A supplier to prosthetics clinics needs a matched set of upper-limb prostheses, so that a clinic can fit most arm amputees from one catalogue. The set holds six objects:
- a powered right hand on a below-elbow forearm, worked by muscle signals
- a second powered hand to swap in
- a left above-elbow arm with a split hook, worked by the wearer's shoulders
- a left body-powered hand that takes the hook's place
- two small left cosmetic gloves

They are worn all day, in sweat and dust, but are not washed under a tap. A wearer must be able to carry shopping with the power off. A knock on a finger or thumb must not destroy its drive, and clinic staff must be able to put it right. Sockets change shape with each wearer.

The maker is a small orthopaedic workshop with its own machine shop. Two fitters build every set by hand, and any tool must be paid off within 300 sets.

| Target or limit | Value |
|---|---|
| Volume | 100 sets a year |
| Works cost, tools included | 7,000 euros a set |
| Mass of the whole set | 3.0 kg at most |
| Load gripped and moved by a powered hand | 2 kg |
| Bag carried on four closed fingers, power off | 25 kg |
| Powered finger, open to closed, no load | 1.5 s at most |
| Palm across the knuckles | 100 mm at most |
| Open powered hand with its half of the wrist | 200 mm long at most |
| Locked elbow holds | 25 N m |
| Elbow locks | from 10 to 120 degrees, in steps of 15 or less |
| Hook opens at the tips | 50 mm at least |
| Powered wrist | stock quick-disconnect, 40 mm across |
| Electrodes | stock, 27 x 18 x 10 mm |
| Hook and body-powered hand | standard M12 x 1.5 stud |
| Control cord | 1.6 mm, with 4.8 mm ball ends |

The designer's answer:

**What the loads ask**

1. The bag weighs 25 × 9.81 = 245 N, or 61 N a finger. At 25 mm from the knuckle that is 1.5 N m, held without current. For the 2 kg grip I put half on the thumb (9.8 N) and half on the fingers (2.5 N each). The elbow must lock at 25 N m.

**Six motors inside a palm**

2. The hand comes off at a 40 mm coupling. Motors in the forearm would need tendons across that joint, so all six sit in the hand. One size of gearmotor, 10 x 30 mm (25:1, 86 mN m at stall), serves every powered axis, with a threaded nose in the fingers and a flanged one in the thumb. Limited to 0.73 A each, the six draw 4.4 A from a 7.4 V pack, within the coupling's 6 A.

3. A worm wheel at the knuckle could have a pitch radius of about 8 mm inside the finger's 11.3 mm root. The bag would put 1,530 / 8 = 190 N on one small tooth. I use a lead screw of 4 mm diameter and 1 mm pitch instead. Its bronze nut pulls two links on a crank 8 mm from the knuckle.
   - The pull's lever arm is shortest, 4.7 mm, with the finger straight. The bag then pulls 1,530 / 4.7 = 326 N, against 1,280 N static for the thrust bearing.
   - At the current limit the screw pulls 2π × 0.070 × 0.35 / 0.001 = 154 N, or 0.72 N m at that arm. The grip needs 2.5 N × 130 mm = 0.32 N m, because the far segment turns 2.4 times as fast as the near one at first.
   - At 35% efficiency the screw does not run back, so no brake is needed.

4. A crossed steel link curls the far segment, which saves a second motor in each finger.

5. The thumb needs 80 degrees of swing and 55 of bend. A lead screw as in the fingers would stand 28 mm out from its motor, where a worm with its bearing takes 14 mm, so both axes use single-start worms, one on a 24-tooth wheel and one on a sector of a 56-tooth wheel. Bending gives 0.070 × 56 × 0.35 = 1.37 N m, against 9.8 N × 64 mm = 0.63 N m.

**What gives way in a fall**

6. In a finger, the two brass links are the fuse. Each has a neck of 1 x 1.21 mm, so the pair parts at about 1,000 N. With the crank pin pushed out they slip off the nut, and the drive stays in place. A straight finger knocked backwards stands on its knuckle's heel instead and bears 80 N; what breaks beyond that has still to be worked out. In the thumb, tolerance rings slip at 0.9 N m (swing) and 1.8 N m (bend). Both lie above what the motors can give.

7. Pins pressed only into nylon would creep under the links' pull. Two 7075 plates in each near segment therefore carry them. The link's pin in the far segment still sits in nylon alone, and its creep must be tested. The knuckle bases stand on a ribbed 7075 chassis, held to the wrist plate by four M3 screws.

**One cord or three for the cable arm**

8. A single cord for hook and elbow is lighter. However, the hook starts to open at about 17 N × 83 / 28 = 50 N, while lifting 1 kg at 90 degrees takes an estimated 106 N. The hook would drop its load before the elbow rose. Hook, lift and lock therefore each get a cord, drawn by a different shoulder movement.

9. A friction brake of 19 mm radius would need 25,000 / (19 × 0.15) = 8.8 kN of clamping. A hardened bar drops a tooth into a notched sector instead.
   - The tooth takes 25,000 / 18 = 1,390 N. Bending at its root is 1,390 × 1.7 / 3.9 = about 600 MPa, which needs hardened 42CrMo4.
   - Eleven notches stand 12 degrees apart. At 8 degrees the land between notches would shrink from 1.9 to 0.7 mm.
   - Each pull of the lock cord steps a ratchet and cam, which lift and drop the bar in turn.

10. The hook's M12 stud screws down on a rubber washer, which gives a friction wrist over one turn. With its cord unhooked the hook screws out, and the body-powered hand screws in. That hand has a steel frame inside, a link between fingers and thumb, and one spring that shuts both. A 1.5 mm silicone skin covers the linkage.

**Where the 7,000 euros decide**

11. There are 19 different nylon pieces. At an assumed 8,000 euros a mould, 300 sets would carry 19 × 8,000 / 300 = 507 euros each, and sockets change with the wearer anyway. All 19 are printed in PA12. Moulds are kept for what printing does poorly: rubber pads, silicone skins, PVC gloves and the wax for the hook's curved fingers.

**Making**

- Nylon powder, then paint: covers, finger segments, sockets, forearms and the body-powered hand's shells. Pin holes are reamed. The inner socket stays unpainted.
- Milled 7075: chassis, knuckle bases, pivot block, swing housing.
- Laser-cut, with pin holes drilled and reamed afterwards: finger plates, links, levers, cam, ratchet, elbow cheeks.
- Turned: screws, worms, nuts, collar, wrist body, cable fittings.
- Investment-cast stainless: the two hook fingers.
- Bought: gearmotors, bearings, disconnect, electrodes, battery, pins, screws, cord ends.

**Leads and cords**

- Each motor has a flat lead to one board behind the chassis. The thumb's bending motor has a slack bend that pays out as the thumb swings.
- The battery's leads are coiled, so that the inner socket comes right out.
- The hook's housing bows behind the socket and pays out as the elbow straightens.
- Cord guides have 5 mm eyes, which pass a 4.8 mm ball; the lock cord's guide is then lined down to 2 mm.

**Assembly and service**

1. Screw the wrist plate to the disconnect. Add the swing drive, then the chassis.
2. Build each finger on its knuckle base and screw it to the chassis. Fit the board.
3. Fit the palm cover and the thumb, plug in all leads, and close the back last.
4. Load the battery into the inner socket, slide the forearm shell over it, and add electrodes and lids. Fit the collar, then the hand.
5. Build the elbow lock between its cheeks. Clamp the axle while the forearm's glue sets, then add turntable, hook, socket and harness.
6. Pin the body-powered hand's linkage over its spring, close its shells and draw on the skins.

**Check against the brief**

| Target | Verdict |
|---|---|
| 100 sets a year | to be tested in fitting hours; the nylon pieces need no hard tools |
| 7,000 euros | not costed; printed nylon, one motor size and stock wrist parts serve it, but the sum is still to be done, with the moulds paid off over 300 sets |
| 3.0 kg | to be tested; estimates run from 2.6 to 2.9 kg, so the margin may be thin |
| 2 kg grip | to be tested; 0.72 N m for 0.32 at a finger and 1.37 for 0.63 at the thumb, but a fingertip grip that holds by friction alone needs about twice as much |
| 25 kg bag | to be tested; screw bearing and links have margin, chassis estimated at 145 MPa |
| 1.5 s | met: 10.8 mm stroke at 9.8 mm/s is 1.1 s |
| Palm 100 mm | met: 89 mm |
| Hand 200 mm | met: about 174 mm |
| Elbow 25 N m | to be tested, above all the glued saddle plates |
| Elbow positions | met: 6 to 126 degrees, in steps of 12 |
| Hook 50 mm | met: 64 mm |
| 40 mm wrist, electrodes, M12 stud, cord | met: 40 mm across; 27 x 18 x 10 mm; M12 x 1.5; 1.6 mm with 4.8 mm balls |
| Knocks | to be tested; links and rings are sized to give way first, but not in a straight finger |
| Worn all day in dust | missed by both powered hands, for the reason given last below |
| Worn all day in sweat | missed: the springs of hook, elbow and body-powered hand are bare steel and the harness buckle is only blackened; all must be stainless or zinc-coated |

Weak spots:
- Lifting 1 kg takes a hard pull of about 106 N. A longer lever would ask for more than the present 75 mm of cord. The buyer must be asked whether wearers can give it.
- A thumb that has slipped must be pushed back by hand.
- The body-powered hand's spring works near 1,180 MPa by estimate, so it must be shot-peened and preset, which the model doesn't call for yet. Its fatigue life has to be worked out, and a softer spring fitted if it falls short.
- The gloves come in one small size and fit none of the set's hands; what they are worn over is an open question to the buyer.

One more bars release: the thumb's worm and sector and the four finger screws are open to dust, in which the hand is worn all day, so that need is missed. They need soft boots, which the model doesn't have. The boots' folds, material and fastening have still to be worked out:
- A finger's boot has to follow the nut over its 10.8 mm and the links into the finger, and must open for clinic staff who change a link.
- The thumb's boot has to stay out of the sector's teeth.
- Neither may take much of the drives' force.

Neither powered hand can be released until it has such boots, tried over the thumb's full 55 degrees of bend and 80 of swing, with the fingers open and closed.

design.py (build123d, millimetres) builds the pieces and their assembly, and ends with product, the parts list, where each made piece names the folder of its shop programs. Its other words: bodies: what moves as one, the first standing still; joins: how the copies of a body hold; joints: a tree, each at 0 in the pose drawn; stops: copies that meet at the end of a range; loops: pins that close a linkage; couples: gears, screws, belts and cables; followers: pushed along until they touch; springs: their two ends; cables: drawn only; order: each copy with the way it comes from, and how far; show: about six seconds of the product at work; stands: false if it is held, hung or bolted down; mounted: what a wall, door or bench holds; beside: lies by the product; pushed: stays until it is moved on; bends: pressed aside as the other moves; limbs: a latch, tab or flap that bends as part of its piece; yearly: how many are made in a year; spec: the ratings, loads, sizes and flows of such a product; drives: what moves each axis; tools: tool points with their payload; tolerances: datums, sizes and fits that matter, by piece. Part 1 of 5:

FILE: design.py
"""A range of upper-limb prostheses: a powered hand on its forearm, the same hand on its collar
a cable arm with split hook, a mechanical hand and two cosmetic gloves."""
import functools
import math

from build123d import *


# ---- Fits
RUN = 0.07  # a reamed hole over the pin that turns in it
PRESS = 0.02  # a reamed hole under the pin that is pressed into it
KNURL = 0.06  # what a knurl or groove raises on a pin
NECK = 0.7  # the share of a pin's diameter that is left where a spring hangs
GAP = 0.3  # beside a sintered face that something passes
BOND = 0.4  # a sintered seat over the ring that it takes
FINE_PITCH, INSERT = 1, (5, 4, 4)  # in nylon: the pitch of tapped threads; hole, thread and length of a brass insert, whose knurl is 0.4 larger than its hole
FAR = 400  # longer than any piece

# ---- Powered hand, a right one: z from the collar's top to the fingers, x to the little finger, y to the palm
COLLAR_D, COLLAR_H, COLLAR_RIBS, RIB_PITCH, RIB_GROOVE, RIB_DEPTH = 56, 17, 4, 4.2, 1.5, 1
COVER_WALL, COVER_SPLIT = 1.8, -4
# z, x from, x to, y from, y to, fullness (2 is an ellipse)
PALM = [(0.3, -28, 28, -28, 28, 2), (5, -32, 31, -28.5, 29, 2.4), (12, -37, 36, -29, 29, 2.7), (20, -39, 37, -29, 27, 3),
        (32, -41, 38.3, -28.5, 23, 3.4), (45, -42.5, 41.3, -28, 17, 4), (58, -43.5, 44, -27.6, 9, 5.2), (76, -43.5, 44, -27.2, 2, 6)]
PALM_RIM = [(-50, 65), (-21, 68), (0, 71), (21, 71), (50, 67)]  # x, z
PALM_DECK_Z, PALM_DECK_Y = 58, -1
FINGER_PITCH, FINGER_FAN, KNUCKLE_Y, KNUCKLE_RANGE = 20.5, 2.5, -12.5, 85
# name, height of the knuckle, its flexion as drawn, size of the far segment
FINGERS = [("index", 71, 26, "medium"), ("middle", 74, 27, "long"), ("ring", 73, 30, "medium"), ("little", 70, 34, "short")]
NEAR_LENGTH, LITTLE_LENGTH, NEAR_ROOT_R, NEAR_END_R = 42, 36, 11.3, 8.6
LENGTHS = [NEAR_LENGTH] * 3 + [LITTLE_LENGTH]
NEAR = [(-12, -6.5, 6.5, -11, 11, 2.8), (0, -9.7, 9.7, -11, 11, 2.8), (12, -9.4, 9.4, -10.4, 9.4, 2.8), (24, -9.1, 9.1, -10.6, 7.6, 2.8),
        (34, -8.9, 8.9, -9.9, 7.4, 2.8), (42, -8.7, 8.7, -8.7, 7.8, 2.8), (52, -8.3, 8.3, -7.6, 7.8, 2.8)]
FAR_MIDDLE = {"long": 20, "medium": 17, "short": 12}  # from the middle joint to the rigid last joint
TIP_LENGTH, TIP_BEND, TIP_WIDTH, TIP_THICK = 17, 8, 15.5, 13.5
THUMB_AXIS, THUMB_REACH, THUMB_PIVOT_Z = (-16, 13.5), 18, 56
THUMB_SWING, THUMB_LEAN = 10, 36
SWING_RANGE, THUMB_RANGE = (-10, 70), (-10, 45)
# x, y, z, width, thickness
THUMB = [(0, 0.5, -9, 19, 19), (0, 0.5, 2, 20, 22), (0, 2, 14, 21, 21), (0, 4.5, 29, 21, 18), (0, 3, 43, 20, 16), (0, 0, 57, 18, 14)]
THENAR = [(13.4, -10.8, 10.8, -10.8, 16, 2.7), (27, -12, 12, -10.8, 23, 3), (41, -13, 13, -10.8, 32, 3.5), (60, -13, 13, -10.8, 34, 3.5)]
THENAR_RIM = [(-14, 55), (7, 57.5), (28, 46), (36, 38)]  # y, z

# ---- Powered forearm: z from the collar's top
ARM_LENGTH, ARM_WALL, LINER_WALL = 311, 2.2, 2.5
ARM = [(-304, -38, 43, -39.5, 39.5, 2), (-283, -38, 43, -39.5, 39.5, 2), (-260, -38, 41.5, -39, 39, 2), (-206, -37.5, 37.5, -37, 37, 2),
       (-118, -35, 33.5, -34, 34, 2), (-4, -30, 30, -30, 30, 2)]
ARM_TRIM = [(-45, -264), (-33, -266), (-20, -276), (-14, -294), (2, -303), (15, -299), (27, -290), (48, -286)]  # x, z
LINER_TRIM = [(-45, -266), (-34, -268), (-22, -278), (-16, -297), (2, -310), (15, -310.5), (27, -309), (48, -305)]

# ---- Cable arm, a left one: from the elbow's centre, x forward, y outward, z up
ELBOW_FLEXION, ELBOW_RANGE, TURNTABLE_RANGE = 78, (5, 135), 60
BALL_R, BALL_FLAT, TURNTABLE_D, TURNTABLE_Z = 27.5, 23, 57, 33
FOREARM_LENGTH, FOREARM_WALL, WRIST_D, WRIST_RIM = 232, 2.6, 48, 7
# x, y from, y to, z from, z to, fullness
FOREARM = [(-20, -27, 27, -19, 25, 2.3), (-8, -30.5, 30.5, -27, 33, 2.2), (8, -32, 32, -29, 37, 2.1), (45, -33, 33, -29, 39, 2),
           (95, -31, 31, -28, 33, 2), (150, -25, 25, -22, 27, 2), (190, -23.5, 23.5, -22, 25, 2), (225, -24, 24, -24, 24, 2)]
SOCKET_TURN, SOCKET_WALL, BINDING = 147, 3, (7, 0.9)  # the socket's y runs from its front wing to its back
SOCKET = [(35.5, -28.5, 28.5, -28.5, 28.5, 2), (77, -33, 40, -35, 35, 2), (120, -38, 45, -40, 40, 2), (163, -43, 46.5, -43, 43, 2),
          (195, -50, 45, -44, 44, 2.1), (225, -86, 42.5, -45, 45, 2.4), (255, -128, 39, -45, 45, 2.8), (285, -146, 35, -45, 45, 3), (325, -150, 26, -43, 43, 3)]
FRONT_WING = [(44, 283), (20, 289), (-3, 297), (-61, 318), (-85, 320), (-106, 306), (-113, 281), (-102, 255), (-75, 236), (-55, 214), (-49, 186)]  # x, z
BACK_WING = [(44, 283), (21, 292), (-10, 304), (-27, 285), (-28, 245), (-35, 205), (-49, 186)]
HOOK_PIVOT, HOOK_SLOPE, HOOK_RISE, HOOK_RANGE = 25, 17, 15, 45
# in the plane where the fingers meet: x, y, z, width, thickness
HOOK_TIP = [(93, -3, 8, 5.8), (95, -14, 7.5, 5.4), (91, -29, 6.5, 4.8), (82, -45, 4.6, 3.8)]  # x, y, width, thickness
HOOK_UPPER = [(24, 0, 3.6, 7, 7), (44, 1, 3.6, 7.5, 7), (66, 4, 3.3, 8, 6.4), (84, 4, 2.6, 8, 6)]
HOOK_LOWER = [(30, 0, -21, 7, 7), (42, 0, -19, 7, 7), (50, 0.5, -17, 7, 7), (56, 1.5, -19, 7.5, 7), (63, 3, -22, 8, 7), (73, 4.5, -17, 8, 6.6), (84, 3.5, -7, 8, 6)]

# ---- Mechanical hand, a left one: on the wrist's axis, x to the fingers, y to the little finger, z to the back
MECH_WALL, MECH_FACE = 2.5, -6
MECH = [(MECH_FACE, -22, 22, -22, 22, 2), (2, -25.5, 25.5, -25, 23.5, 2), (25, -28.5, 28, -28.5, 20, 2.3), (45, -37, 38, -31.5, 18, 2.6),
        (62, -41, 39, -23, 14, 3), (72, -40.5, 36.5, -16, 10, 3), (80, -36, 30, -11, 1, 2.6)]
MECH_INDEX = [(64, -29.5, -2, 19.5, 24), (82, -28, -7.5, 19.5, 22), (98.5, -25, -21.5, 19, 19), (108, -23, -37.5, 18, 17), (111.5, -22, -49, 16, 15)]
MECH_MIDDLE = [(64, -9, -2, 20, 25), (84.5, -9, -4, 20.5, 22), (103, -7.5, -15.5, 20, 19), (112.5, -7.5, -33.5, 18, 17), (113, -8.5, -50, 17, 15)]
MECH_RING = [(60, 11.5, 0, 17, 24), (78, 11.5, -2, 18, 22), (99, 12, -12.5, 17.5, 18), (113, 12, -26.5, 16.5, 16), (120.5, 10.5, -38.5, 15, 14)]
MECH_LITTLE = [(58.5, 29, -4, 15, 20), (70.5, 30, -6, 16.5, 19), (87.5, 30.5, -11.5, 15.5, 16), (101, 30, -20, 14.5, 14), (111, 29, -28, 13.5, 13)]
MECH_THUMB = [(36, -18, -24, 24, 24), (50, -18, -42, 25, 24), (68, -17, -55, 22, 20), (85, -15.5, -61, 21, 18), (103.5, -15.5, -61, 22, 15)]  # shut, its skin meets that of the fingers
MECH_THENAR = [(20, -13, -10, 14, 14), (27.5, -16.5, -15.5, 28, 27), (36, -18, -24, 31, 32), (50, -18, -42, 26, 27)]  # the ball of the thumb, over its hub
SKIN_WALL, SKIN_PLAY, THUMB_FULLNESS = 1.5, 0.6, 3  # the rows give the digits with their soft skin, which slides on them, and the palm without it
MECH_GAPS, SKIN_FOLDS = (-17, 2.5, 21.5), (77, -38)  # y between the fingers; the x at which the skin bends with the two moving fingers, and the z with the thumb

# ---- Glove, a left one: z from the cuff, x from the thumb to the little finger, y to the back
GLOVE_WALL = 1.5
GLOVE = [(0, -35, 35, -30, 30, 2), (25, -34, 33, -29, 29, 2), (70, -31, 27, -25, 25, 2), (130, -28, 19, -18, 18, 2.1), (156, -29, 19, -17, 17, 2.2),
         (184, -34, 26, -16, 15, 2.4), (212, -34, 29, -13, 12, 2.8), (234, -32, 28, -11, 8, 3), (246, -29, 20, -8, 2, 2.6)]
GLOVE_DIGITS = [[(-22, -0.5, 218, 15, 16), (-24, -3, 246, 16, 16.5), (-23, -5, 272, 14.5, 14.5), (-21, -7, 303, 11.5, 11)],
                [(-7, 0, 218, 14, 17), (-7, -3, 246, 16, 17), (-5, -5, 272, 15, 15), (-2.5, -7.5, 309, 12, 11)],
                [(7, 0, 218, 13, 16), (9, -3, 246, 14.5, 16), (10.5, -5, 272, 14, 14), (11, -7, 302, 11.5, 11)],
                [(19, 0, 206, 12, 15), (22.5, -1.5, 232, 12.5, 14), (24, -4, 258, 12, 12), (23.5, -5.5, 280, 10, 9.5)],
                [(-15, -1, 162, 20, 24), (-27, -2, 190, 28, 29), (-41, -1, 216, 18, 19), (-44, -2, 240, 17, 16), (-44.5, -5, 260, 13, 12)],
                [(-31, -1, 198, 12, 16), (-33, -1, 210, 11, 14), (-33.8, -1, 220.5, 10, 8.5)]]  # the last is the web beside the thumb
FINGERNAIL, FINGER_CREASES, CREASE_W, CREASE_DEPTH = (0.7, 0.85), (19, 42), 0.8, 0.35  # a nail's width and length as shares of the tip's width; from the tip
PALM_CREASES = [[(-21, 219), (-8, 203), (-4, 174)], [(-19, 225), (0, 212), (15, 196)], [(-9, 224), (8, 214), (24, 208)],
                [(-20, 151), (-5, 152), (12, 151)], [(-19, 144), (-5, 145), (11, 144)]]  # x, z

# ---- Where the six objects stand
ARM_AT, SPARE_AT, HAND_TURN = (339, -5, ARM_LENGTH), (229, -24, COLLAR_H), 57
ELBOW_AT, FOREARM_HEADING, FOREARM_DROOP = (100, 215, 55), 213, 4
MECH_AT, MECH_HEADING, MECH_DROOP, MECH_ROLL = (97.5, -10, 50.5), 214, -6, -24
GLOVES_AT = [(-378, -4, 200), (-272, 3, 0)]  # x, y, turn

# ---- Powered hand: surface details
PANEL_SEAM = [(0, 59), (18, 57), (28, 50), (32.5, 38), (31.5, 20), (27, 8), (20, 4), (13, 7), (7, 16), (0, 19)]  # x, z; mirrored
KNUCKLE_SEAM = [(FINGER_PITCH, 57), (33, 56), (47, 54)]  # on from there to the little finger's edge
SEAM_WIDTH, SEAM_DEPTH, FLUTE_WIDTH, FLUTE_END, RIM_BEAD, DIMPLE_AT, DIMPLE_D = 0.7, 0.5, 2.8, 40, (1.8, 0.6), (33, 61), 2.6
BUTTON_D, BUTTON_Z, BUTTON_SEAT, BUTTON_FLANGE_D, BUTTON_FLANGE_T, BUTTON_H = 11, 9, -26, 13, 0.8, 3.4
INLAY_T, INLAY_BAND, INLAY_PLAY = 0.91, 1.5, 0.2
HEX_LENGTH, HEX_WIDTH, HEX_POINT, HEX_AT, HEX_TILT = 19, 8.6, 3.2, (0, -9.45, -9.5), 5  # from the middle joint
NAIL_LENGTH, NAIL_WIDTH, NAIL_AT, NAIL_TILT = 14, 5.4, (0, -6.4, -8.4), 2
PAD_LINE, PAD_PEG = [(-10, 0.2), (0.8, -1.5), (3.5, -10), (10, -12)], (4, -1.8, 3)  # y, z from the tip's centre; diameter, y, height
THUMB_PAD_LINE = [(-15, 8), (-4, 6), (0.5, 15), (3.5, 29), (2, 44), (1.5, 49), (14, 53)]  # y, z
THUMB_HEEL_R, THENAR_WALL = 10.4, 1.5
RECESS_R, RECESS_Z, RECESS_FLOOR = 13.6, 13, 1.4  # the palm's room for the swinging thumb

# ---- Finger drive, from the knuckle: y to the palm, z along the open finger
KNUCKLE_PIN, MIDDLE_PIN, LINK_PIN = 3, 2.5, 2  # the crank pin and the curl pin are as thick as the middle one
PIN_LENGTH = {"Knuckle": 19, "Middle": 17, "Crank": 15, "Curl": 9, "Thumb": 19}
CRANK, GROUND_PIN, CURL_PIN = polar(8, 42), polar(5, 135), polar(4.6, 40)  # CURL_PIN is from the middle joint
CURL_T, LINK_RIM, LINK_WAIST = 1.52, 1.2, 2.4  # the rim stands round each eye
# A finger's two fuse links part at about 1000 N, before bearing, screw or pins yield: 58 N on the tip as drawn. A straight finger stands on its knuckle's heel, and bears 80 N.
FUSE_LENGTH, FUSE_T, FUSE_X, FUSE_NECK, FUSE_NECK_AT, FUSE_NOTCH_R = 14, 1.21, 4.15, 1, 8, 1
SIDE_PLATE_T, SIDE_PLATE_X, SIDE_PLATE_PLAY, SIDE_PLATE_EYES, SIDE_PLATE_WAIST = 1.52, 5.5, 0.1, (3.3, 2.6), (3, 18)  # eyes: at the knuckle, at the other pins
KNUCKLE_HEEL = (-8.8, -3)  # z from, z to
PIN_ACCESS, PIN_ACCESS_D = polar(5, 165), 3  # in the near segment, over the ground pin
TONGUE_W, TONGUE_R, HOOD, LINK_SLOT, CURL_CHANNEL, ROOT_POCKET_R = 9, 6.8, 1.5, 1.9, 2.6, 7.9
HEAD_W, HEAD_R, LOBE_R, SLOT_FLOOR, SPINE_Y, BASE_FILLET, HEAD_LUG = 8, 4, 2.4, 0.9, (-4.5, -0.35), 1.7, (4.9, -4.3, -1.6)  # the lug: y, z from, z to
SEAT_W, SEAT_Z, BASE_SCREWS, SET_SCREW_Z = 13, (-36.8, -23.7), (-15, -21), -34.7
SCREW_Y, SCREW_D, SCREW_PITCH, SCREW_LENGTH, SCREW_PLAIN, SCREW_COLLAR, SCREW_TIP = 3, 4, 1, 24, 7, (6, 0.3, 1.2), (2, 4.3)
NUT_D, NUT_FLAT, NUT_LENGTH, TRUNNION_D = 7.5, 3.25, 12.8, 5  # a barrel across the screw, so that the links pull on the screw's axis; its flat slides on the spine
BEARING = (4, 9, 4)  # thrust ball bearing, size F4-9: bore, outside, height
MOTOR_D, MOTOR_LENGTH, GEARHEAD, MOTOR_FACE, SHAFT_D, SHAFT_LENGTH, SHAFT_BORE = 10, 30, 6, -30.3, 2, 4.5, 6
NOSE_PITCH, NOSE_LENGTH = 0.5, 3  # the gearhead's mounting thread, M10 x 0.5
BEARING_SEAT = MOTOR_FACE + SCREW_COLLAR[2] + BEARING[2]
SKIRT_Y = GROUND_PIN[0] - LOBE_R - GAP  # where the near segment's skirt ends, and meets the heel

# ---- Thumb drives
MODULE, PRESSURE_ANGLE, BACKLASH = 0.5, 20, 0.04
WORM_D, WORM_CENTRE, WORM_LENGTH, WORM_HUB, WORM_LEAD = 8, 8, 7, 6, math.pi * MODULE
WORM_SHOULDER, WORM_JOURNAL, THRUST_WASHER = 3.2, 2, (5, 2.2, 0.3)
WORM_CAP_Z, WORM_CAP_T, WORM_CAP_W, WORM_CAP_SCREWS, WORM_POST = 12, 2.28, 12, [(-4.1, -6), (4.1, -6)], (-8, -3)  # from the motor's face, y to the wheel
WHEEL_TEETH, WHEEL_FACE, WHEEL_HUB, WHEEL_FOOT, SECTOR_TEETH, SECTOR_SPAN, SECTOR_T, SECTOR_PIN = 24, 4, 10, (8, 1.1), 56, (-4, 9), 4.76, 8
SPINDLE_D, SPINDLE_END, SWING_Z, SPINDLE_SEAT, SPINDLE_GROOVE = 6, -4, 5.1, 3.7, (5, 1.6, 2.7)  # the groove: diameter, z, width
SPINDLE_FLANGE, SPINDLE_PILOT, SPINDLE_PIN, SWING_SLOT = (14.5, 2), (5, 1.5), (5.2, 50), (2.381, 2)  # the pin: radius, angle; its slot: width, depth
CLUTCH_D, CLUTCH_W = 7, 4  # the tolerance ring in the swing wheel
# The sector drives the thumb's hub through a second ring. It slips at 1.8 N m, or 32 N on the tip and 130 N on a tooth, and the thumb goes back on its heel.
THUMB_PIN, THUMB_HUB_D, THUMB_ARM_T, THUMB_CLUTCH, SECTOR_HUB_R = 4, 8, 1.9, (9, 4.5), 6.4
MOTOR_FLANGE, FLANGE_SEAT_D = (10.8, 1), 11  # on each gearhead's nose; a shoulder behind it takes the worm's thrust
THUMB_STOP_R, THUMB_STOP, BLOCK_ELBOW = 9.5, (2.5, 12), (-8, 12.5)  # the arm's outer edge: where it leaves the pivot's round, and its length
SWING_Y = -(WORM_D + MODULE * WHEEL_TEETH) / 2  # the swing worm, from the spindle
HOUSING_X, HOUSING_Y, HOUSING_ARM_Z, HOUSING_SCREWS, HOUSING_SEAT = (7, 15), (SWING_Y + WORM_POST[0], 8), (7.2, 11.3), [(11, -1.5), (11, 4.5)], 5
HOUSING_ARM_R, HOUSING_DOWELS, DOWEL, DOWEL_SEAT = 6.5, [(11, 1.5), (5, -16.1)], (2, 6), 4  # the dowels keep the spindle's two bores in line
BLOCK_W, BLOCK_FOOT, BLOCK_SHELF, BLOCK_SPINE, THENAR_SCREWS, THENAR_SEAT = 13, (13.4, 17.6), (38, 47), (6.8, 11), (24, 34), 8.5
SAW_D, SAW_SLOT, SAW_AT, LEAD_SLOT = 50, (-2.5, 4.4), (29, 57), (8, 22)  # the pivot block's slot for sector and hub; the way of its leads

# ---- Wrist, chassis and board
PLATE_D, PLATE_Z, SPIGOT_D, COLLAR_BORE, COLLAR_WAIST = 50, (-7, -1), 16, 50.4, 36
SEAL_Z, SEAL_CORD, SEAL_GROOVE = -2.5, 1.5, (52.5, 2)
COLLAR_FLOOR, COLLAR_HOLE = PLATE_Z[0] - GAP, (5.8, 2.7)  # for countersunk M2.5 screws, which lie open once the hand is off
COUPLING_D, COUPLING_Z, PLUG_D, PLUG_END, COAX_D, BALL_RING = 40, (-16.5, -8.8), 28, -14.5, 6, (12, 3, -11.8)  # balls, their size, z
PLUG_LOCK, PLUG_HOLES = (11.5, 75, -1.3), (12, 3.1, 2.8)  # the M3 screw that keys the plug: radius, angle, top; its holes: count, size, depth
CHASSIS_T, CHASSIS_STEM, CHASSIS_HEAD, CHASSIS_Z, FOOT_END, FOOT_T = 3, 26, 69, (42, 44.5, 58, 62), -5, 5
CHASSIS_RIB, CHASSIS_RIB_H, CHASSIS_FILLET = [(3.7, 32), (2.5, 35.5), (2.5, 48)], 6.5, 3.3  # half width, z
CHASSIS_FRONT = KNUCKLE_Y + SPINE_Y[0]
CHASSIS_BACK = CHASSIS_FRONT - CHASSIS_T
FOOT_SCREWS, COVER_SCREWS, BOARD_SCREWS = [(x, y) for y in (-8, -14) for x in (-9.8, 9.8)], [(0.8, 29), (0.8, 52), (19.5, 52)], [(0, 18), (0, 41)]
COVER_SEATS = [CHASSIS_FRONT + CHASSIS_RIB_H, CHASSIS_FRONT, CHASSIS_FRONT]
BOSS_D, BOSS_FLOOR, BOSS_BORE, BOSS_PILOT = 6.1, 1.5, 4.5, 1.75
BOARD_T, BOARD_LIFT, BOARD_W, BOARD_Z, BOARD_CORNER, SWITCH_H = 1, 1.6, 43, (5, 47), 6, 1.5
BOARD_Y = CHASSIS_BACK - BOARD_LIFT
# The board's sockets (edge, z), and points and headings of the leads to them
BOARD_SOCKETS = {"index": (-1, 15), "middle": (-1, 24), "flexion": (-1, 33), "swing": (-1, 42), "little": (1, 15), "ring": (1, 24), "wrist": (1, 35)}
TOP_SOCKET = "swing"  # it faces the back cover; the others lie beside the chassis
LEAD_D, LEAD_STARTS = 1, {"index": (0, -1, 0), "middle": (-1, -0.6, 0), "ring": (1, -0.6, 0), "little": (0, -1, 0)}
LEAD_WAYS = {"middle": [((-20, -16, 14), (-1, 0, 0)), ((-25.5, -18, 20), (0, -0.4, 1))],
             "ring": [((20, -16, 14), (1, 0, 0)), ((25.5, -18, 20), (0, -0.4, 1))],
             "flexion": [((-16, -1, 19.5), (0, -1, 0)), ((-22, -13.5, 16), (-0.9, -1, -0.3)),  # its bight behind the index motor pays out as the thumb swings
                         ((-31, -17, 18.5), (-0.9, 0, 1)), ((-33.5, -17.5, 26.5), (0.2, -0.2, 1))],
             "swing": [((21, -5, 6.5), (-1, -0.4, 0.2)), ((-10, -7, 9), (-1, 0, 0)), ((-18, -12, 25), (0, -0.4, 1)), ((-27, -20, 36), (0, -0.6, 1))],
             "wrist": [((1, -3.6, 6), (0.3, 0, 1)), ((10, -6, 10.5), (1, -0.3, 0)), ((18, -11, 21), (0, -0.2, 1)), ((26, -17.5, 31), (0, -0.3, 1))]}

# ---- Powered forearm: fittings as height and angle
LID_AT, POWER_AT = [(-228, 250), (-228, 70)], (-57, 185)
LINER_RING, LINER_NOTCH, LINER_BEAD = (-189, 12), (6, 12), (1.8, 0.7)  # the ring that centres the inner socket's end: z, height; its notches: diameter, angle from the lids
SOCKET_SCREW_AT, SOCKET_SCREW_SEAT = [(-254, 308), (-254, 128), (LINER_RING[0], 20), (LINER_RING[0], 155)], 0.2
LID, BLISTER_FOOT, BLISTER_H, LID_NOTCH = (18.4, 42, 1.5), (34, 160, -20, -5), 4, (13, 23, 0.3)  # the foot: width, length, y, z; the notch: width, length, floor
LATCH, LATCH_RIB, LATCH_BARB = (12, 11.5, 1), (9, 1.2), 0.5  # the rib that it catches on: distance from the lid, width
ELECTRODE, BATTERY, JACK_AT, FITTING_SEAT = (18, 27, 10), (37, 19, 52), (-57, 90), 0.6
# The inner socket: z, and how far its outside, its inside and its inside at the wings lie under the forearm's skin. It narrows above the condyles, and hangs on them
LINER = [(-312, 0, 2.5, 5), (-305, 2.6, 5.2, 8.5), (-298, 4.2, 6.7, 10), (-281, 2.5, 5, 5), (-262, 2.5, 8.4, 8.4), (-247, 2.5, 8.4, 8.4), (-228, 5, 8, 8), (-212, 5.5, 8, 8)]
LINER_END = [(-185, -28, 28, -28, 28, 2), (-160, -25, 25, -23, 23, 2), (-150, -22.5, 22.5, -16, 16, 2.6)]
CRADLE_H, CRADLE_WALL, BATTERY_PAD, FOAM_H, FOAM_SQUEEZE, FOAM_AT = 30, 1.5, 2.4, 6, 0.5, (5, 23)
CRADLE_HOOK, CRADLE_BARB = (16, 1, 3.5), 0.8  # two arms of the cradle lie against the battery and snap over its top: width, land, lead-in
SLEEVE_WALL, SLEEVE_SQUEEZE, SLEEVE_T, SLEEVE_Z, ELECTRODE_BACK = 1.5, 0.3, 4, -8.2, 0.8  # only the contacts stand into the socket
SERVICE_LOOP, BATTERY_PLUG = (15, 3, -88, -69), (12, 5, 4)  # the battery's leads let the inner socket come right out: radius, turns, z from, z to
WRIST_LOOP, WRIST_PLUG, WRIST_PLUG_SEAT = (14, 2, -48, -36), (10, 5, 7), 1.2  # the wrist's leads are plugged in with the collar 150 mm out of the shell
WRIST_PLUG_WAYS = (4, 2, 1.7)  # for the two supply leads and the electrodes' two: count, pitch, diameter
COLLAR_SCREWS, COLLAR_INSERT, ARM_FLANGE = (22, 6), (3.5, 2.5, 6), (34, 8)  # radius, count; the flange that they go into: bore, height

# ---- Elbow: x, z from the axle
CAP_WALL, CAP_FLAT_TOP, CAP_SCREW_Z, CAP_SEAM_Z, CABLE_SLOT = 2, 24, 29.5, 22.8, (5, 16, 14)
CHEEK_T, CHEEK_Y, CHEEK_R, CHEEK_W, CHEEK_TOP, CHEEK_SCREW = 6.35, 13.5, 12, 30, 27, 6
AXLE_D, AXLE_FLATS, AXLE_PLAY, AXLE_CORNER, AXLE_HALF, AXLE_END = 10.2, 8, 0.02, 0.85, 26.8, 26.4  # square; its screws clamp plates, collars and hub together
AXLE_W, AXLE_BAND = 7.95, 0.02  # across its flats, which slide through the sector and both plates; each flat's place, plus or minus
HUB_D, HUB_HALF, BUSH_D, BUSH_FLANGE, SPACER_D = 13, CHEEK_Y + CHEEK_T, 16, (19, 1), 14.8  # the lock sector's hub is the journal
TOP_D, TOP_T, STUD_D, STUD_LENGTH, DISC_T, DISC_SPRING = 44, 5, 8, 19, 1, (20, 8.2, 1, 1.15)  # outside, bore, thickness, height as set
RING_FLANGE, RING_D, RING_H, RING_FLOOR, RING_BORE = 2.5, 51, 12, 4, 45
LOCK_R, LOCK_ROOT, LOCK_NOTCHES, LOCK_TAPER, LOCK_WEAR, LOCK_Y = 19, 17, 11, 3, 0.3, (6.4, 12.4)  # the tooth wedges in its notch, and sinks as it wears
BAR_BORE = 4.03  # ground after hardening
LOCK_FIRST, LOCK_STEP, LOCK_ANGLE = 6, 12, 76  # the tooth stands where the load points at the bar's pivot
STOP_R, STOP_ANGLE, STOP_PIN, STOP_SLOT, RING_RECESS = 13.2, -90, 5, 5.4, 33
BAR_PIVOT, BAR_PIN, BAR_COLLAR, BAR_Y, BAR_Z, BAR_TOOTH, BAR_SPRING = (-11, 21.5), 4, 6.35, (3.4, 13.4), (20.5, 24.2), 1.7, (-2, 8.4, 4, 6.3)
BAR_HUB, LOCK_LUG, LEVER_HORN = 3.3, (19.8, 2), (23, 2)  # radius; of the two stops: distance from the axle, radius
CAM_R, CAM_FLATS, CAM_Y, CAM_T, CAM_PINS = 19.7, 33.5, 3.26, 3.04, 8.5
RATCHET_R, RATCHET_ROOT, RATCHET_TEETH, RATCHET_T = 11.8, 10.7, 8, 2.66
LEVER_T, LEVER_Y, LEVER_ARM, LEVER_TAIL, LEVER_REST, LEVER_SLACK = 1.9, -1.4, 21, polar(17, 178), -24, 6
LEVER_STROKE = 360 / RATCHET_TEETH + LEVER_SLACK
PAWL_T, PAWL_LENGTH, PAWL_W, PAWL_ROOT, RETURN_Y, RETURN_D, RETURN_NECK = 0.3, 18, 2.2, 5, -5.5, 7, (5.2, 1.5)
CHECK_ANGLE, CHECK_R, CHECK_BEND, CHECK_Y, CHECK_FOOT, CHECK_SCREWS = 159.5, 10.58, 1.2, (-6.5, 0.8), (2.5, 12.5), [(5, -4), (10, -4)]  # the check pawl
RING_GROOVES, SPRING_POCKET, SPRING_SEAT, SPACER_LENGTH, BAR_SPACER, CAP_SCREW_SEAT = (2.5, 7), 3, 0.5, 10.9, 16.7, 27.2
SPACER_NECK_AT = CHEEK_Y - 0.1 + RETURN_Y - RETURN_NECK[1] / 2
BAR_WIRE, RETURN_WIRE, HOOK_WIRE, MECH_WIRE = 0.55, 0.7, 1.4, 2
STRAP_T, STRAP_PAD_Y, STRAP_PAD_RIM, AXLE_SCREW_HEAD, AXLE_PLUG_Y = 3.42, 24, 3, 11.8, (28, 30, 31.4)
SADDLE = [((0, 0), 9), ((29, 0), 6), ((42, 3), 5)]  # centres and radii; the cap passes its waist at full flexion, and the lift cord's stud stands in its tip
SHOULDER_D, SHOULDER_THREAD, LIFT_STUD, LIFT_EYE, LIFT_EYE_LEAN = 6, 5, (10, 4), (10, 1.6, 16), 165  # shoulder and thread lengths; outside, thickness and reach of the cord's eye

# ---- Cable arm: forearm, wrist, hook and harness
FOREARM_TRIM = [(16, -36), (6, -22), (-9, -10), (-13, 5), (-3, 15), (18, 19), (45, 28), (72, 33), (96, 40)]  # x, z
WRIST_SPIGOT, WRIST_SCREWS, WRIST_SEAT, WRIST_LATCH = (40, 14), (120, 205, 290), 22.6, (7, 1.2, 90)
WRIST_THREAD, WRIST_PITCH, WRIST_STUD = 12, 1.5, 16  # M12 x 1.5, the standard stud of terminal devices
WASHER, WASHER_GROOVE, STUD_LIFT, HOOK_FLANGE, HOOK_NECK = (23, 16.5, 8), (25.5, 16, 5.2), 1.2, (23, 4), (12, 5)  # the washer is squeezed 11 to 29% over a turn
HOOK_PLATE, HOOK_LEVER, HOOK_PINS, HOOK_PIN, HOOK_SPRING_D, HOOK_SPRING_Y = 5.7, (16, 34), [(19, 18.5), (31, -21)], (3, 32), 10, 12
HOOK_HUB, HOOK_HEEL, HOOK_FLATS = 8, (13, 2.5), 19  # radius; of the opening stop: distance from the pivot, radius; across the stud's flange
HOOK_GAP, HOOK_BUSH, HOOK_SCREW = 0.4, (8, 14), (8, 5)  # half the bush's flange; its outside and its flange; the screw's shoulder and thread lengths
SERRATIONS, SERRATION_AT, SERRATION_PITCH, SERRATION, SERRATION_SLANT = 9, (73, 4), 2.2, (0.7, 14, 0.35), 30  # on the fixed finger; width, length, depth
GUIDE_D, GUIDE_H, GUIDE_EYE, GUIDE_BORE, GUIDE_STUD, HOUSING_D, CABLE_D = 7.5, 8, 4, 5, (4, 4.2), 3.6, 1.6  # a 4.8 mm ball terminal passes the eye
FOREARM_GUIDES, SOCKET_GUIDES, FOREARM_RETAINER = [(39, 8), (218, 72)], [(170, 38), (172, 200)], (24, 12)  # station, angle
RETAINER_FOOT, RETAINER_GRIP, TEE_NUT = (12, 1), 3.4, (5.5, 3.2, 11, 0.8)  # the nut's barrel and flange, each across and long
# Triple control: each cord is drawn by a movement of its own, since each meets the socket at another distance from the shoulder's axis (z 260).
# Hook, 25 mm: the sound shoulder goes forward. Its retainer lies on that axis, and its housing crosses the elbow, so neither lifting nor locking draws it.
# Lift, 75 mm on a 42 mm lever: the upper arm swings forward. Its retainer lies 115 under the axis, and its cord is set 30 slack, more than the hook's stroke.
# Lock, 19 mm: the shoulder is pressed down, which stretches the elastic shoulder strap that the lock cord bridges.
SOCKET_RETAINERS, HOOK_RETAINER_LEAN = [(257, 52), (145, 140)], 25  # of the hook and of the lift: height, angle
PORT_AT, PORT_D, PORT_HEAD, SOCKET_RIVETS, LOOP_AT, LOOP_LEAN, WING_PAD = (84, 223), 23, 1.5, [(217, 292), (286, 252)], (304, 249), 5, (28, 20, 1.8)
GUIDE_SEAT, POST_LIFT, PORT_BORE, WRIST_LATCH_FROM = 0.6, 2.4, 19, -52
RIVET_D, RIVET_GRIP, STRAP_RIVET_GRIP, RIVET_BACK, SOCKET_FLOOR = 4, 1.6, 4.7, (7, 0.7), (54, 58.5)  # nothing stands into the socket
COUPLER_AT, COUPLER_WAY, FERRULE_AT, FERRULE_WAY, BALL_SEAT, BALL_ENTRY = (188, 17.5, 25), (1, -0.2, 0.08), (-55, -22, 191), (0.35, 0.15, -1), 1.5, -1.5
# Points and headings of the main cable's housing and of the lock cable. The housing's bow behind the socket pays out as the elbow straightens and the turntable turns in
HOUSING_WAY = [((32, 36, 205), (0.3, -0.15, -1)), ((50, 63, 70), (-0.05, -0.35, -1)), ((41, 23, 38), (-0.3, -1, -0.25)), ((33, -2, 32), (-0.4, -1, -0.35))]
HOUSING_END, LOCK_WAY = ((83, 33, 14), (1, -0.12, 0.1)), [((-33, -17, 80), (0.1, 0, -1)), ((-27, -16.5, 36), (0.12, 0.02, -1))]
WING_WAY, LIFT_HOUSING, LIFT_WAY = [(255, 248), (226, 232)], (196, 118), [(95, 125), (45, 120)]  # height, angle; off the body the lift cord hangs slack
LIFT_BIGHT, LOCK_SEAM = [((-2, 53, 227), (-0.4, -1, 0)), ((-8, 47.5, 220), (-0.6, -0.2, -1))], (-68, 240)  # the lift cord's bend over the control strap; x, z of the lock cord's seam
FOLD_ROOM = [(0, 20), (56, 20), (60, 34), (73, 77), (83, 120), (0, 120)]  # diameter, distance from the axle
WEBBING_T, LOOP_W, LOOP_H, LOOP_R, LOOP_FOLD, LOOP_HEM, WEBBING_W = 1, 25, 47, 4, 137, 16, 20
WING_RIVET_AT, CROSS_AT, AXILLA_AT, CONTROL_AT, HARNESS_Y, BUCKLE_LAP, FOLD_PLIES = (-18, 283), (-8, 110), (-111, 54), (1, 25), 46, 90, 3  # x, z; a fold moves a strap by so many plies
# Each strap: where it starts, the ply that it starts in, whether its fold takes it outward or inward, and the heading and length of each leg
WEBS = {"Wing": (WING_RIVET_AT, 1, 1, [(205, 42), (287, 157)]), "Suspension": (CROSS_AT, 5, -1, [(95, 124), (180, 64)]),
        "Front": (AXILLA_AT, 9, -1, [(68, 192), (283, 125)]), "Buckle": (AXILLA_AT, 10, 0, [(68, BUCKLE_LAP)]), "Axilla": (AXILLA_AT, 11, 0, [(306, 99)]),
        "Back": (CROSS_AT, 7, 1, [(276, 130), (184, 55)]), "Hook": (CROSS_AT, 3, 0, [(80, 125)]), "Control": (CONTROL_AT, 8, 0, [(90, 190)])}

# ---- Mechanical hand: x, z of its pins
MECH_KNUCKLE, MECH_THUMB_PIVOT, MECH_CRANK, MECH_RANGE, MECH_HUB_R, MECH_THUMB_R, MECH_HUB_EDGE = (64, -2), (36, -24), 9.5, 22, 13, 13, 3.5
MECH_FRAME_Y, MECH_FRAME_T, MECH_LINK_Y, MECH_LINK_T, MECH_PIVOT, MECH_PIN = -10.7, 4.76, -20, 1.9, 4, 3
MECH_FLANGE, MECH_NECK, MECH_STUD = (40, 4), (26, 0.2), 14  # the neck stands proud of the wrist face, and bears on the wrist's friction washer
MECH_BALL_AT, MECH_BALL_D, MECH_SPRING_D, MECH_SPRING_Y, MECH_ROD = (8.5, 88), 9, 10, -7.8, (5, 55, 4.5)  # the spring's guide: diameter, length, depth in the flange
MECH_LEVER, MECH_LEVER_Y, MECH_LEVER_T, MECH_LEVER_ARM, MECH_LEVER_W, MECH_STOP_ARM = (38, -8.4), -13.3, 2.28, 20, 7, 7
MECH_SPLIT, MECH_SCREW_R, MECH_SCREW_ANGLES, MECH_BOSS = [(-12, 0), (10, 0), (20, -15), (58, -17)], 17, (30, 115, 270), (42, 14)
MECH_POST, MECH_SEAT, MECH_FRAME_Z = (-29.5, 15.5), -18, (-13, 0.6)
TAIL_PORT_AT, TAIL_PORT_WAY, TAIL_PORT_DEPTH, TAIL_HOUSING_END = (-5, -25.5, 4.5), (-1, -0.33, -0.2), 20, (-50, -23, -13)  # clear of the arm's wrist
TAIL_AT, TAIL_WAY = (-64, -20, -18), (-1, 0.3, -0.45)


# ---------------------------------------------------------------- Sculpted bodies and sketch helpers
LOW = (Align.CENTER, Align.CENTER, Align.MIN)
HIGH = (Align.CENTER, Align.CENTER, Align.MAX)
CUT, KEEP = Mode.SUBTRACT, Mode.INTERSECT


def polar(radius, angle, about=(0, 0)):
    return about[0] + radius * math.cos(math.radians(angle)), about[1] + radius * math.sin(math.radians(angle))


def bearing_of(a, b):
    return math.degrees(math.atan2(b[1] - a[1], b[0] - a[0]))


def between(rows, keys, key):
    """The row at key, on a smooth curve through the rows that never overshoots them."""
    rates = [[(v - u) / (t - s) for u, v in zip(a, b)] for a, b, s, t in zip(rows, rows[1:], keys, keys[1:])]
    slopes = [rates[0], *([2 * p * q / (p + q) if p * q > 0 else 0 for p, q in zip(a, b)] for a, b in zip(rates, rates[1:])), rates[-1]]
    k = max([0] + [i for i in range(len(rows) - 1) if keys[i] <= key])
    h = keys[k + 1] - keys[k]
    t = (key - keys[k]) / h
    return [(1 + 2 * t) * (1 - t) ** 2 * a + t * (1 - t) ** 2 * h * p + t * t * (3 - 2 * t) * b + t * t * (t - 1) * h * q
            for a, b, p, q in zip(rows[k], rows[k + 1], slopes[k], slopes[k + 1])]


def rim_point(row, angle):
    z, x0, x1, y0, y1, fullness = row
    c, s = polar(1, angle)
    r = (abs(c) ** fullness + abs(s) ** fullness) ** (-1 / fullness)
    return Vector((x0 + x1 + (x1 - x0) * r * c) / 2, (y0 + y1 + (y1 - y0) * r * s) / 2, z)


def outline(row, count, seam=90):
    points = [rim_point(row, seam + 360 * k / count) for k in range(count)]
    return Wire([Edge.make_spline(points, periodic=True, parameters=list(range(count + 1)))])


def row_at(rows, z, wall=0):
    """The section at height z, a wall's thickness under the surface."""
    keys = [r[0] for r in rows]
    here, above = between(rows, keys, z), between(rows, keys, z + 0.1)
    return (z, *(here[i] + wall * math.hypot(1, (above[i] - here[i]) / 0.1) * (1 if i % 2 else -1) for i in range(1, 5)), here[5])


def skin(rows, wall=0, span=None, count=24, steps=16, seam=90):
    """A smooth solid along z through the rows; with a wall, the room inside it."""
    z0, z1 = span or (rows[0][0], rows[-1][0])
    return Solid.make_loft([outline(row_at(rows, z0 + (z1 - z0) * k / steps, wall), count, seam) for k in range(steps + 1)])


def on_skin(rows, z, angle):
    """The place on that surface at a height and an angle: z points out of it, y along the rows."""
    point = rim_point(row_at(rows, z), angle)
    across = rim_point(row_at(rows, z), angle + 1) - rim_point(row_at(rows, z), angle - 1)
    along = rim_point(row_at(rows, z + 1), angle) - rim_point(row_at(rows, z - 1), angle)
    return Plane(point, x_dir=across, z_dir=across.cross(along)).location


def stations(rows, across, steps):
    """Planes along a digit's centre line, each with the width and thickness there."""
    line = Edge.make_spline([Vector(r[:3]) for r in rows])
    keys = [sum(math.dist(a[:3], b[:3]) for a, b in zip(rows[:k], rows[1:])) for k in range(len(rows))]
    for k in range(steps + 1):
        way = line % (k / steps)
        side = Vector(across) - way * way.dot(Vector(across)) if across else Vector(0, 0, 1).cross(way)
        yield Plane(line @ (k / steps), x_dir=side, z_dir=way), *between(rows, keys, keys[-1] * k / steps)[3:]


def digit(rows, across=(1, 0, 0), fullness=2.2, wall=0, steps=12, seam=90):
    """A finger through rows of x, y, z, width and thickness, with a round tip beyond the last."""
    def ring(plane, w, t, rise=0):
        return plane.location * outline((rise, -w, w, -t, t, fullness), 16, seam)

    along = [(plane, w / 2 - wall, t / 2 - wall) for plane, w, t in stations(rows, across, steps)]
    plane, w, t = along[-1]
    tip = [ring(plane, w * c, t * c, t * s) for c, s in (polar(1, a) for a in (20, 38, 54, 68, 78, 84))]
    return Solid.make_loft([ring(*station) for station in along] + tip)


def far_rows(size):
    last = FAR_MIDDLE[size]
    tip = [(0, *polar(TIP_LENGTH * part, 90 - TIP_BEND, (0, last))) for part in (0.5, 1)]
    return [(0, 0, -8, 17.4, 16.6), (0, 0, 2, 17.2, 16.6), (0, 0, last, 16.4, 15), (*tip[0], 15.8, 13.8), (*tip[1], TIP_WIDTH, TIP_THICK)]


def hook_rows(root, side):
    return root + [(x, y, side * 0.4 * t, w, t) for x, y, w, t in HOOK_TIP]


def crossing(a, ra, b, rb):
    """Where circles about a and b cross, to the right of the line from a to b."""
    span = math.dist(a, b)
    return polar(ra, bearing_of(a, b) - math.degrees(math.acos((ra ** 2 + span ** 2 - rb ** 2) / (2 * ra * span))), a)


def touching(centre, radius, stop):
    """The angle about the origin between a circle and a stop (distance, radius) that touches it."""
    return (bearing_of((0, 0), centre) - bearing_of((0, 0), crossing((0, 0), stop[0], centre, radius + stop[1]))) % 360


def figure(*corners):
    """A polygon through the corners, whichever way round they are given."""
    area = sum(a[0] * b[1] - a[1] * b[0] for a, b in zip(corners, corners[1:] + corners[:1]))
    return Face(Wire.make_polygon(corners if area > 0 else corners[::-1]))


def lobes(*eyes):
    """A lever's outline: circles (centre, radius), each joined to the next by its tangents."""
    with BuildSketch() as lever:
        for (a, ra), (b, rb) in zip(eyes, eyes[1:]):
            way, spread = bearing_of(a, b), math.degrees(math.acos((ra - rb) / math.dist(a, b)))
            with BuildLine():
                back = ThreePointArc(*(polar(ra, way + turn, a) for turn in (spread, 180, -spread)))
                front = ThreePointArc(*(polar(rb, way + turn, b) for turn in (-spread, 0, spread)))
                Line(back @ 1, front @ 0)
                Line(front @ 1, back @ 0)
            make_face()
    return lever.sketch


def trim_line(curve, *corners):
    """What a trim takes away: a spline, closed through the corners."""
    with BuildSketch() as scrap:
        with BuildLine():
            Spline(*curve)
            Polyline(curve[-1], *corners, curve[0])
        make_face()
    return scrap.sketch


def slab(sketch, plane, start, end=None):
    """A sketch on a plane, extruded from start to end along its normal, or as far to both sides."""
    start, end = (-start, start) if end is None else (start, end)
    return [Solid.extrude(plane.offset(start).location * face, plane.z_dir * (end - start)) for face in sketch.faces()]


def rod(place, d, start, end):
    """A cylinder along the z of a place."""
    return place * Pos(Z=min(start, end)) * Solid.make_cylinder(d / 2, abs(end - start))


def turned(*profile):
    """A solid of revolution about z from corners (diameter, z)."""
    return Solid.revolve(Plane.XZ.location * figure(*((d / 2, z) for d, z in profile)), 360, Axis.Z)


def countersink(depth, head=6.9, shank=3.4):
    """The hole for a countersunk screw, M3 unless given, down from z = 0."""
    return turned((0, 0), (head, 0), (shank, (shank - head) / 2), (shank, -depth), (0, -depth))


def marked(form, under, *tools):
    """A form with shallow marks, where the tools pass between its skin and the one under it."""
    with BuildPart() as marks:
        add(list(tools))
        add(under, mode=CUT)
    with BuildPart() as piece:
        add(form)
        add(marks.part, mode=CUT)
    return piece.part


def toothed(teeth, first, last):
    """Involute teeth first to last of a wheel whose tooth 0 lies on +x, as a sector or the whole wheel."""
    pitch_r, pressure = MODULE * teeth / 2, math.radians(PRESSURE_ANGLE)
    radii = (pitch_r - 1.25 * MODULE, pitch_r, pitch_r + MODULE)

    def half(r):
        roll = math.acos(min(1, pitch_r * math.cos(pressure) / r))
        return math.degrees((math.pi * MODULE / 2 - BACKLASH) / (2 * pitch_r) + math.tan(pressure) - pressure - math.tan(roll) + roll)

    with BuildSketch() as wheel:
        with BuildLine():
            step = 360 / teeth
            for at in (k * step for k in range(first, last + 1)):
                rise, fall = (ThreePointArc(*(polar(r, at + side * half(r)) for r in radii)) for side in (-1, 1))
                Line(rise @ 1, fall @ 1)
                Line(fall @ 0, polar(radii[0], at + step - half(radii[0])))
            if last - first + 1 < teeth:
                Polyline(polar(radii[0], (last + 1) * step - half(radii[0])), (0, 0), polar(radii[0], first * step - half(radii[0])))
        make_face()
    return wheel.sketch


def helical(sketch, teeth, width):
    """Teeth over a face width about z = 0, slanted by the worm's lead angle."""
    twist = math.degrees(width * MODULE / WORM_D / (MODULE * teeth / 2))
    ends = [Pos(Z=side * width / 2) * Rot(Z=side * twist / 2) * sketch.face().outer_wire() for side in (-1, 1)]
    return Solid.make_loft(ends, ruled=True)

# ---------------------------------------------------------------- Frames
ALONG_X = Plane.YZ.location  # lays a body that is lofted or turned along z along x
ARM_FRAME = Pos(ARM_AT)
HANDS = [Pos(at) * Rot(Z=HAND_TURN) for at in (ARM_AT, SPARE_AT)]
BASES = [Pos((k - 1.5) * FINGER_PITCH, KNUCKLE_Y, finger[1]) * Rot(Y=(k - 1.5) * FINGER_FAN) for k, finger in enumerate(FINGERS)]
NEARS = [base * Rot(X=-finger[2]) for base, finger in zip(BASES, FINGERS)]
BLOCK = Pos(*THUMB_AXIS) * Rot(Z=THUMB_SWING)
THUMB_FRAME = BLOCK * Pos(0, THUMB_REACH, THUMB_PIVOT_Z) * Rot(X=-THUMB_LEAN)
FORE = Pos(ELBOW_AT) * Rot(Z=FOREARM_HEADING) * Rot(Y=FOREARM_DROOP)
UPPER = FORE * Rot(Y=ELBOW_FLEXION - 90)
SOCKET_FRAME = UPPER * Rot(Z=SOCKET_TURN)
TURNTABLE_SPAN = [SOCKET_TURN - 180 + side * TURNTABLE_RANGE for side in (-1, 1)]
HOOK = FORE * Pos(FOREARM_LENGTH + HOOK_PIVOT, 0, 0) * Rot(Y=HOOK_SLOPE)
MECH_FRAME = Pos(MECH_AT) * Rot(Z=MECH_HEADING) * Rot(Y=MECH_DROOP) * Rot(X=MECH_ROLL)
ACROSS = Rot(X=-90)  # lays z along +y
SIDE = Plane.XZ.location  # lays a flat piece in a side view, its thickness along -y


def crank_at(flexion):
    return polar(math.hypot(*CRANK), bearing_of((0, 0), CRANK) - flexion)


def nut_at(flexion):
    y, z = crank_at(flexion)
    return SCREW_Y, z - math.sqrt(FUSE_LENGTH ** 2 - (SCREW_Y - y) ** 2)


def curl_length(length):
    return math.dist(GROUND_PIN, (CURL_PIN[0], CURL_PIN[1] + length))


def curl_at(flexion, length):
    return crossing(GROUND_PIN, curl_length(length), polar(length, 90 - flexion), math.hypot(*CURL_PIN))


def far_place(flexion, length):
    joint = polar(length, 90 - flexion)
    return Pos(0, *joint) * Rot(X=bearing_of(joint, curl_at(flexion, length)) - bearing_of((0, 0), CURL_PIN))


def tip_place(size):
    return Pos(far_rows(size)[-1][:3]) * Rot(X=-TIP_BEND)


def pin_place(point, length=0):
    """A pin along x, centred on a point (y, z) of a side view."""
    return Pos(-length / 2, *point) * ALONG_X


def cross_place(point, y=0):
    """A pin along y, from y on, at a point (x, z) of a side view."""
    return Pos(point[0], y, point[1]) * ACROSS


FARS = [base * far_place(finger[2], length) for base, finger, length in zip(BASES, FINGERS, LENGTHS)]
TIPS = [far * tip_place(finger[3]) for far, finger in zip(FARS, FINGERS)]
HEX_PLACE, NAIL_PLACE = Pos(HEX_AT) * Rot(X=90 - HEX_TILT), Pos(NAIL_AT) * Rot(X=90 - NAIL_TILT)
SWING_MOTOR = Pos(THUMB_AXIS[0] + WORM_CENTRE, THUMB_AXIS[1] + SWING_Y, SWING_Z) * Rot(Y=-90) * Rot(Z=90)
HUB_SCREW = Pos(*THUMB_AXIS) * cross_place((0, SPINDLE_GROOVE[1]))
THUMB_MOTOR = BLOCK * Pos(Z=THUMB_PIVOT_Z - WORM_CENTRE) * Rot(Z=90)
SECTOR = Plane((0, THUMB_REACH, THUMB_PIVOT_Z), x_dir=(0, -1, 0), z_dir=(-1, 0, 0)).location
SECTOR_EDGE = (SECTOR_SPAN[0] - 0.44) * 360 / SECTOR_TEETH  # runs to the root of the first tooth
FLEXION_STOP = SECTOR * Pos(*polar(THUMB_STOP_R, SECTOR_EDGE - THUMB_RANGE[1] - math.degrees(math.asin(THUMB_STOP[0] / 2 / THUMB_STOP_R))))
MOTORS = [base * Pos(0, SCREW_Y, MOTOR_FACE) for base in BASES] + [SWING_MOTOR, THUMB_MOTOR]
WORM_CAPS = [motor * Pos(Z=WORM_CAP_Z) * Rot(Z=-90) for motor in MOTORS[4:]]
LIDS = [on_skin(ARM, *at) for at in LID_AT]
POWER, JACK = [on_skin(ARM, *at) * Pos(Z=-FITTING_SEAT) for at in (POWER_AT, JACK_AT)]
SOCKET_SCREWS = [on_skin(ARM, *at) * Pos(Z=-SOCKET_SCREW_SEAT) for at in SOCKET_SCREW_AT]
LINER_INSERTS = [on_skin(ARM, *at) * Pos(Z=-ARM_WALL - RUN) for at in SOCKET_SCREW_AT]  # their tops bear on the shell
COLLAR_SEATS = [Pos(*polar(COLLAR_SCREWS[0], 360 * k / COLLAR_SCREWS[1])) for k in range(COLLAR_SCREWS[1])]
FOREARM_POSTS = [ALONG_X * on_skin(FOREARM, *at) for at in FOREARM_GUIDES]
SOCKET_POSTS = [on_skin(SOCKET, *at) * Pos(Z=POST_LIFT) for at in SOCKET_GUIDES]
FOREARM_SEAT = ALONG_X * on_skin(FOREARM, *FOREARM_RETAINER) * Pos(Z=GUIDE_SEAT)
SOCKET_SEATS = [on_skin(SOCKET, *at) * Pos(Z=2 * GUIDE_SEAT) * Rot(Z=-lean) for at, lean in zip(SOCKET_RETAINERS, (HOOK_RETAINER_LEAN, 0))]
LIFT_SEAT = Pos(SADDLE[-1][0][0], -AXLE_HALF, SADDLE[-1][0][1]) * SIDE
PORTS = [on_skin(SOCKET, *PORT_AT) * Pos(Z=GAP), Pos(Z=SOCKET_FLOOR[1] - PORT_HEAD)]  # the donning sock is pulled through the first; the second lies over the turntable's nut
RIVETS, STRAP_RIVET = [on_skin(SOCKET, *at) * Pos(Z=-FITTING_SEAT) for at in SOCKET_RIVETS], cross_place(WING_RIVET_AT, HARNESS_Y + WEBBING_T)
LOOP = Pos(on_skin(SOCKET, *LOOP_AT).position) * SIDE * Rot(Z=LOOP_LEAN) * Pos(Z=WING_PAD[2])
WRIST_RADIALS = [Pos(Z=-WRIST_RIM - WRIST_SPIGOT[1] / 2) * Rot(Z=angle) * Rot(Y=90) for angle in WRIST_SCREWS]
WRIST_FACE = Pos(X=FOREARM_LENGTH) * ALONG_X
STRAPS = {name: Pos(x, HARNESS_Y + ply * WEBBING_T, z) * SIDE * Rot(Z=legs[0][0]) for name, ((x, z), ply, _, legs) in WEBS.items()}
LEVER = Pos(Y=LEVER_Y + LEVER_T) * SIDE * Rot(Z=LEVER_REST)
TAIL_HOLE = polar(math.hypot(*LEVER_TAIL), bearing_of((0, 0), LEVER_TAIL) - LEVER_REST)
HEEL_AT = polar(HOOK_HEEL[0], 180 + HOOK_SLOPE - HOOK_RANGE - math.degrees(math.asin((HOOK_NECK[0] / 2 + HOOK_HEEL[1]) / HOOK_HEEL[0])))
MECH_FINGER_PIN, MECH_THUMB_PIN = (MECH_KNUCKLE[0], MECH_KNUCKLE[1] - MECH_CRANK), (MECH_THUMB_PIVOT[0], MECH_THUMB_PIVOT[1] + MECH_CRANK)
MECH_OPEN_PIN = crossing(polar(MECH_CRANK, MECH_RANGE - 90, MECH_KNUCKLE), math.dist(MECH_FINGER_PIN, MECH_THUMB_PIN), MECH_THUMB_PIVOT, MECH_CRANK)
MECH_SHUT, MECH_OPEN = (bearing_of(pin, MECH_LEVER) for pin in (MECH_THUMB_PIN, MECH_OPEN_PIN))  # the way the cable lever points
MECH_STOP = polar((MECH_LEVER_W + MECH_PIN) / 2, MECH_OPEN + 90, polar(MECH_STOP_ARM, MECH_OPEN, MECH_LEVER))
CABLE_LEVER = Pos(MECH_LEVER[0], MECH_LEVER_Y, MECH_LEVER[1]) * SIDE * Rot(Z=MECH_SHUT)
MECH_BALL, MECH_SCREWS = polar(*MECH_BALL_AT, MECH_KNUCKLE), [polar(MECH_SCREW_R, angle) for angle in MECH_SCREW_ANGLES]
MECH_WRIST, TAIL_PORT = Pos(X=MECH_FACE) * ALONG_X, Plane(TAIL_PORT_AT, z_dir=TAIL_PORT_WAY).location
CLOSING_SEAT = MECH_WRIST * Pos(MECH_SPRING_Y, MECH_BALL[1], MECH_WALL + MECH_FLANGE[1])  # the closing spring pushes from here on a ball in the fingers' hub
CLOSING_LENGTH = MECH_BALL[0] - CLOSING_SEAT.position.X - math.sqrt((MECH_BALL_D / 2) ** 2 - (MECH_SPRING_D / 2 - MECH_WIRE) ** 2)
# Tension springs: from, to, the diameters of the two pins, and those of the necks that the loops go round
RETURN_SPRING = (LEVER_TAIL, BAR_PIVOT, (LINK_PIN, BAR_COLLAR), (NECK * LINK_PIN, RETURN_NECK[0]))
HOOK_SPRING = (*HOOK_PINS, [HOOK_PIN[0]] * 2, [NECK * HOOK_PIN[0]] * 2)


def fitted(spring):
    """A tension spring's length between its pins."""
    return math.dist(*spring[:2]) - sum(spring[2]) / 2


def round_pins(spring):
    """What its two loops add to that, to reach the far sides of their necks."""
    return (sum(spring[2]) + sum(spring[3])) / 2


def spring_place(spring, y):
    x, z = polar(spring[2][0] / 2, bearing_of(*spring[:2]), spring[0])
    return Pos(x, y, z) * Rot(Y=90 - bearing_of(*spring[:2]))


# ---------------------------------------------------------------- Powered hand: fingers
def hexagon(grow=0):
    half, side, slope = HEX_LENGTH / 2, HEX_WIDTH / 2 + grow, HEX_POINT / (HEX_WIDTH / 2)
    point = half + grow * math.hypot(1, slope)
    shoulder = point - side * slope
    return figure((0, -point), (side, -shoulder), (side, shoulder), (0, point), (-side, shoulder), (-side, -shoulder))


def make_knuckle_inlay(play=0, height=INLAY_T):
    with BuildPart() as inlay:
        with BuildSketch():
            add(hexagon(play))
            add(hexagon(-INLAY_BAND - play), mode=CUT)
        extrude(amount=height)
    return inlay.part


def make_tip_inlay(play=0, height=INLAY_T):
    with BuildPart() as inlay:
        with BuildSketch():
            RectangleRounded(NAIL_WIDTH + 2 * play, NAIL_LENGTH + 2 * play, 0.8)
            with Locations((0, 2 * INLAY_BAND)):
                SlotOverall(NAIL_LENGTH, INLAY_BAND - 2 * play, rotation=90, mode=CUT)
        extrude(amount=height)
    return inlay.part


def root_pocket(back):
    """What is open to the palm in a near segment's root, from y = back."""
    return figure((back, 0), (back, -FINGER_PITCH), (FINGER_PITCH, -FINGER_PITCH), (FINGER_PITCH, ROOT_POCKET_R + 1), (0, ROOT_POCKET_R))


def side_plate_outline(length, grow=0):
    (hub, eye), (y, z) = (r + grow for r in SIDE_PLATE_EYES), SIDE_PLATE_WAIST
    with BuildSketch() as plate:
        add(lobes((CRANK, eye), ((0, 0), hub), ((0, length), eye)))
        add(lobes((CRANK, eye), ((y - SIDE_PLATE_EYES[1], z), eye)))
        add(figure((0, 0), CRANK, (0, z)))
    return plate.sketch


def make_finger_plate(length=NEAR_LENGTH):
    """Two of these lie in each near segment, and carry its three pins in metal"""
    with BuildPart() as plate:
        extrude(side_plate_outline(length), SIDE_PLATE_T)
        Hole((KNUCKLE_PIN - PRESS / 2) / 2)
        with Locations(CRANK, (0, length)):
            Hole((MIDDLE_PIN - PRESS / 2) / 2)
    return plate.part


def make_little_finger_plate():
    return make_finger_plate(LITTLE_LENGTH)
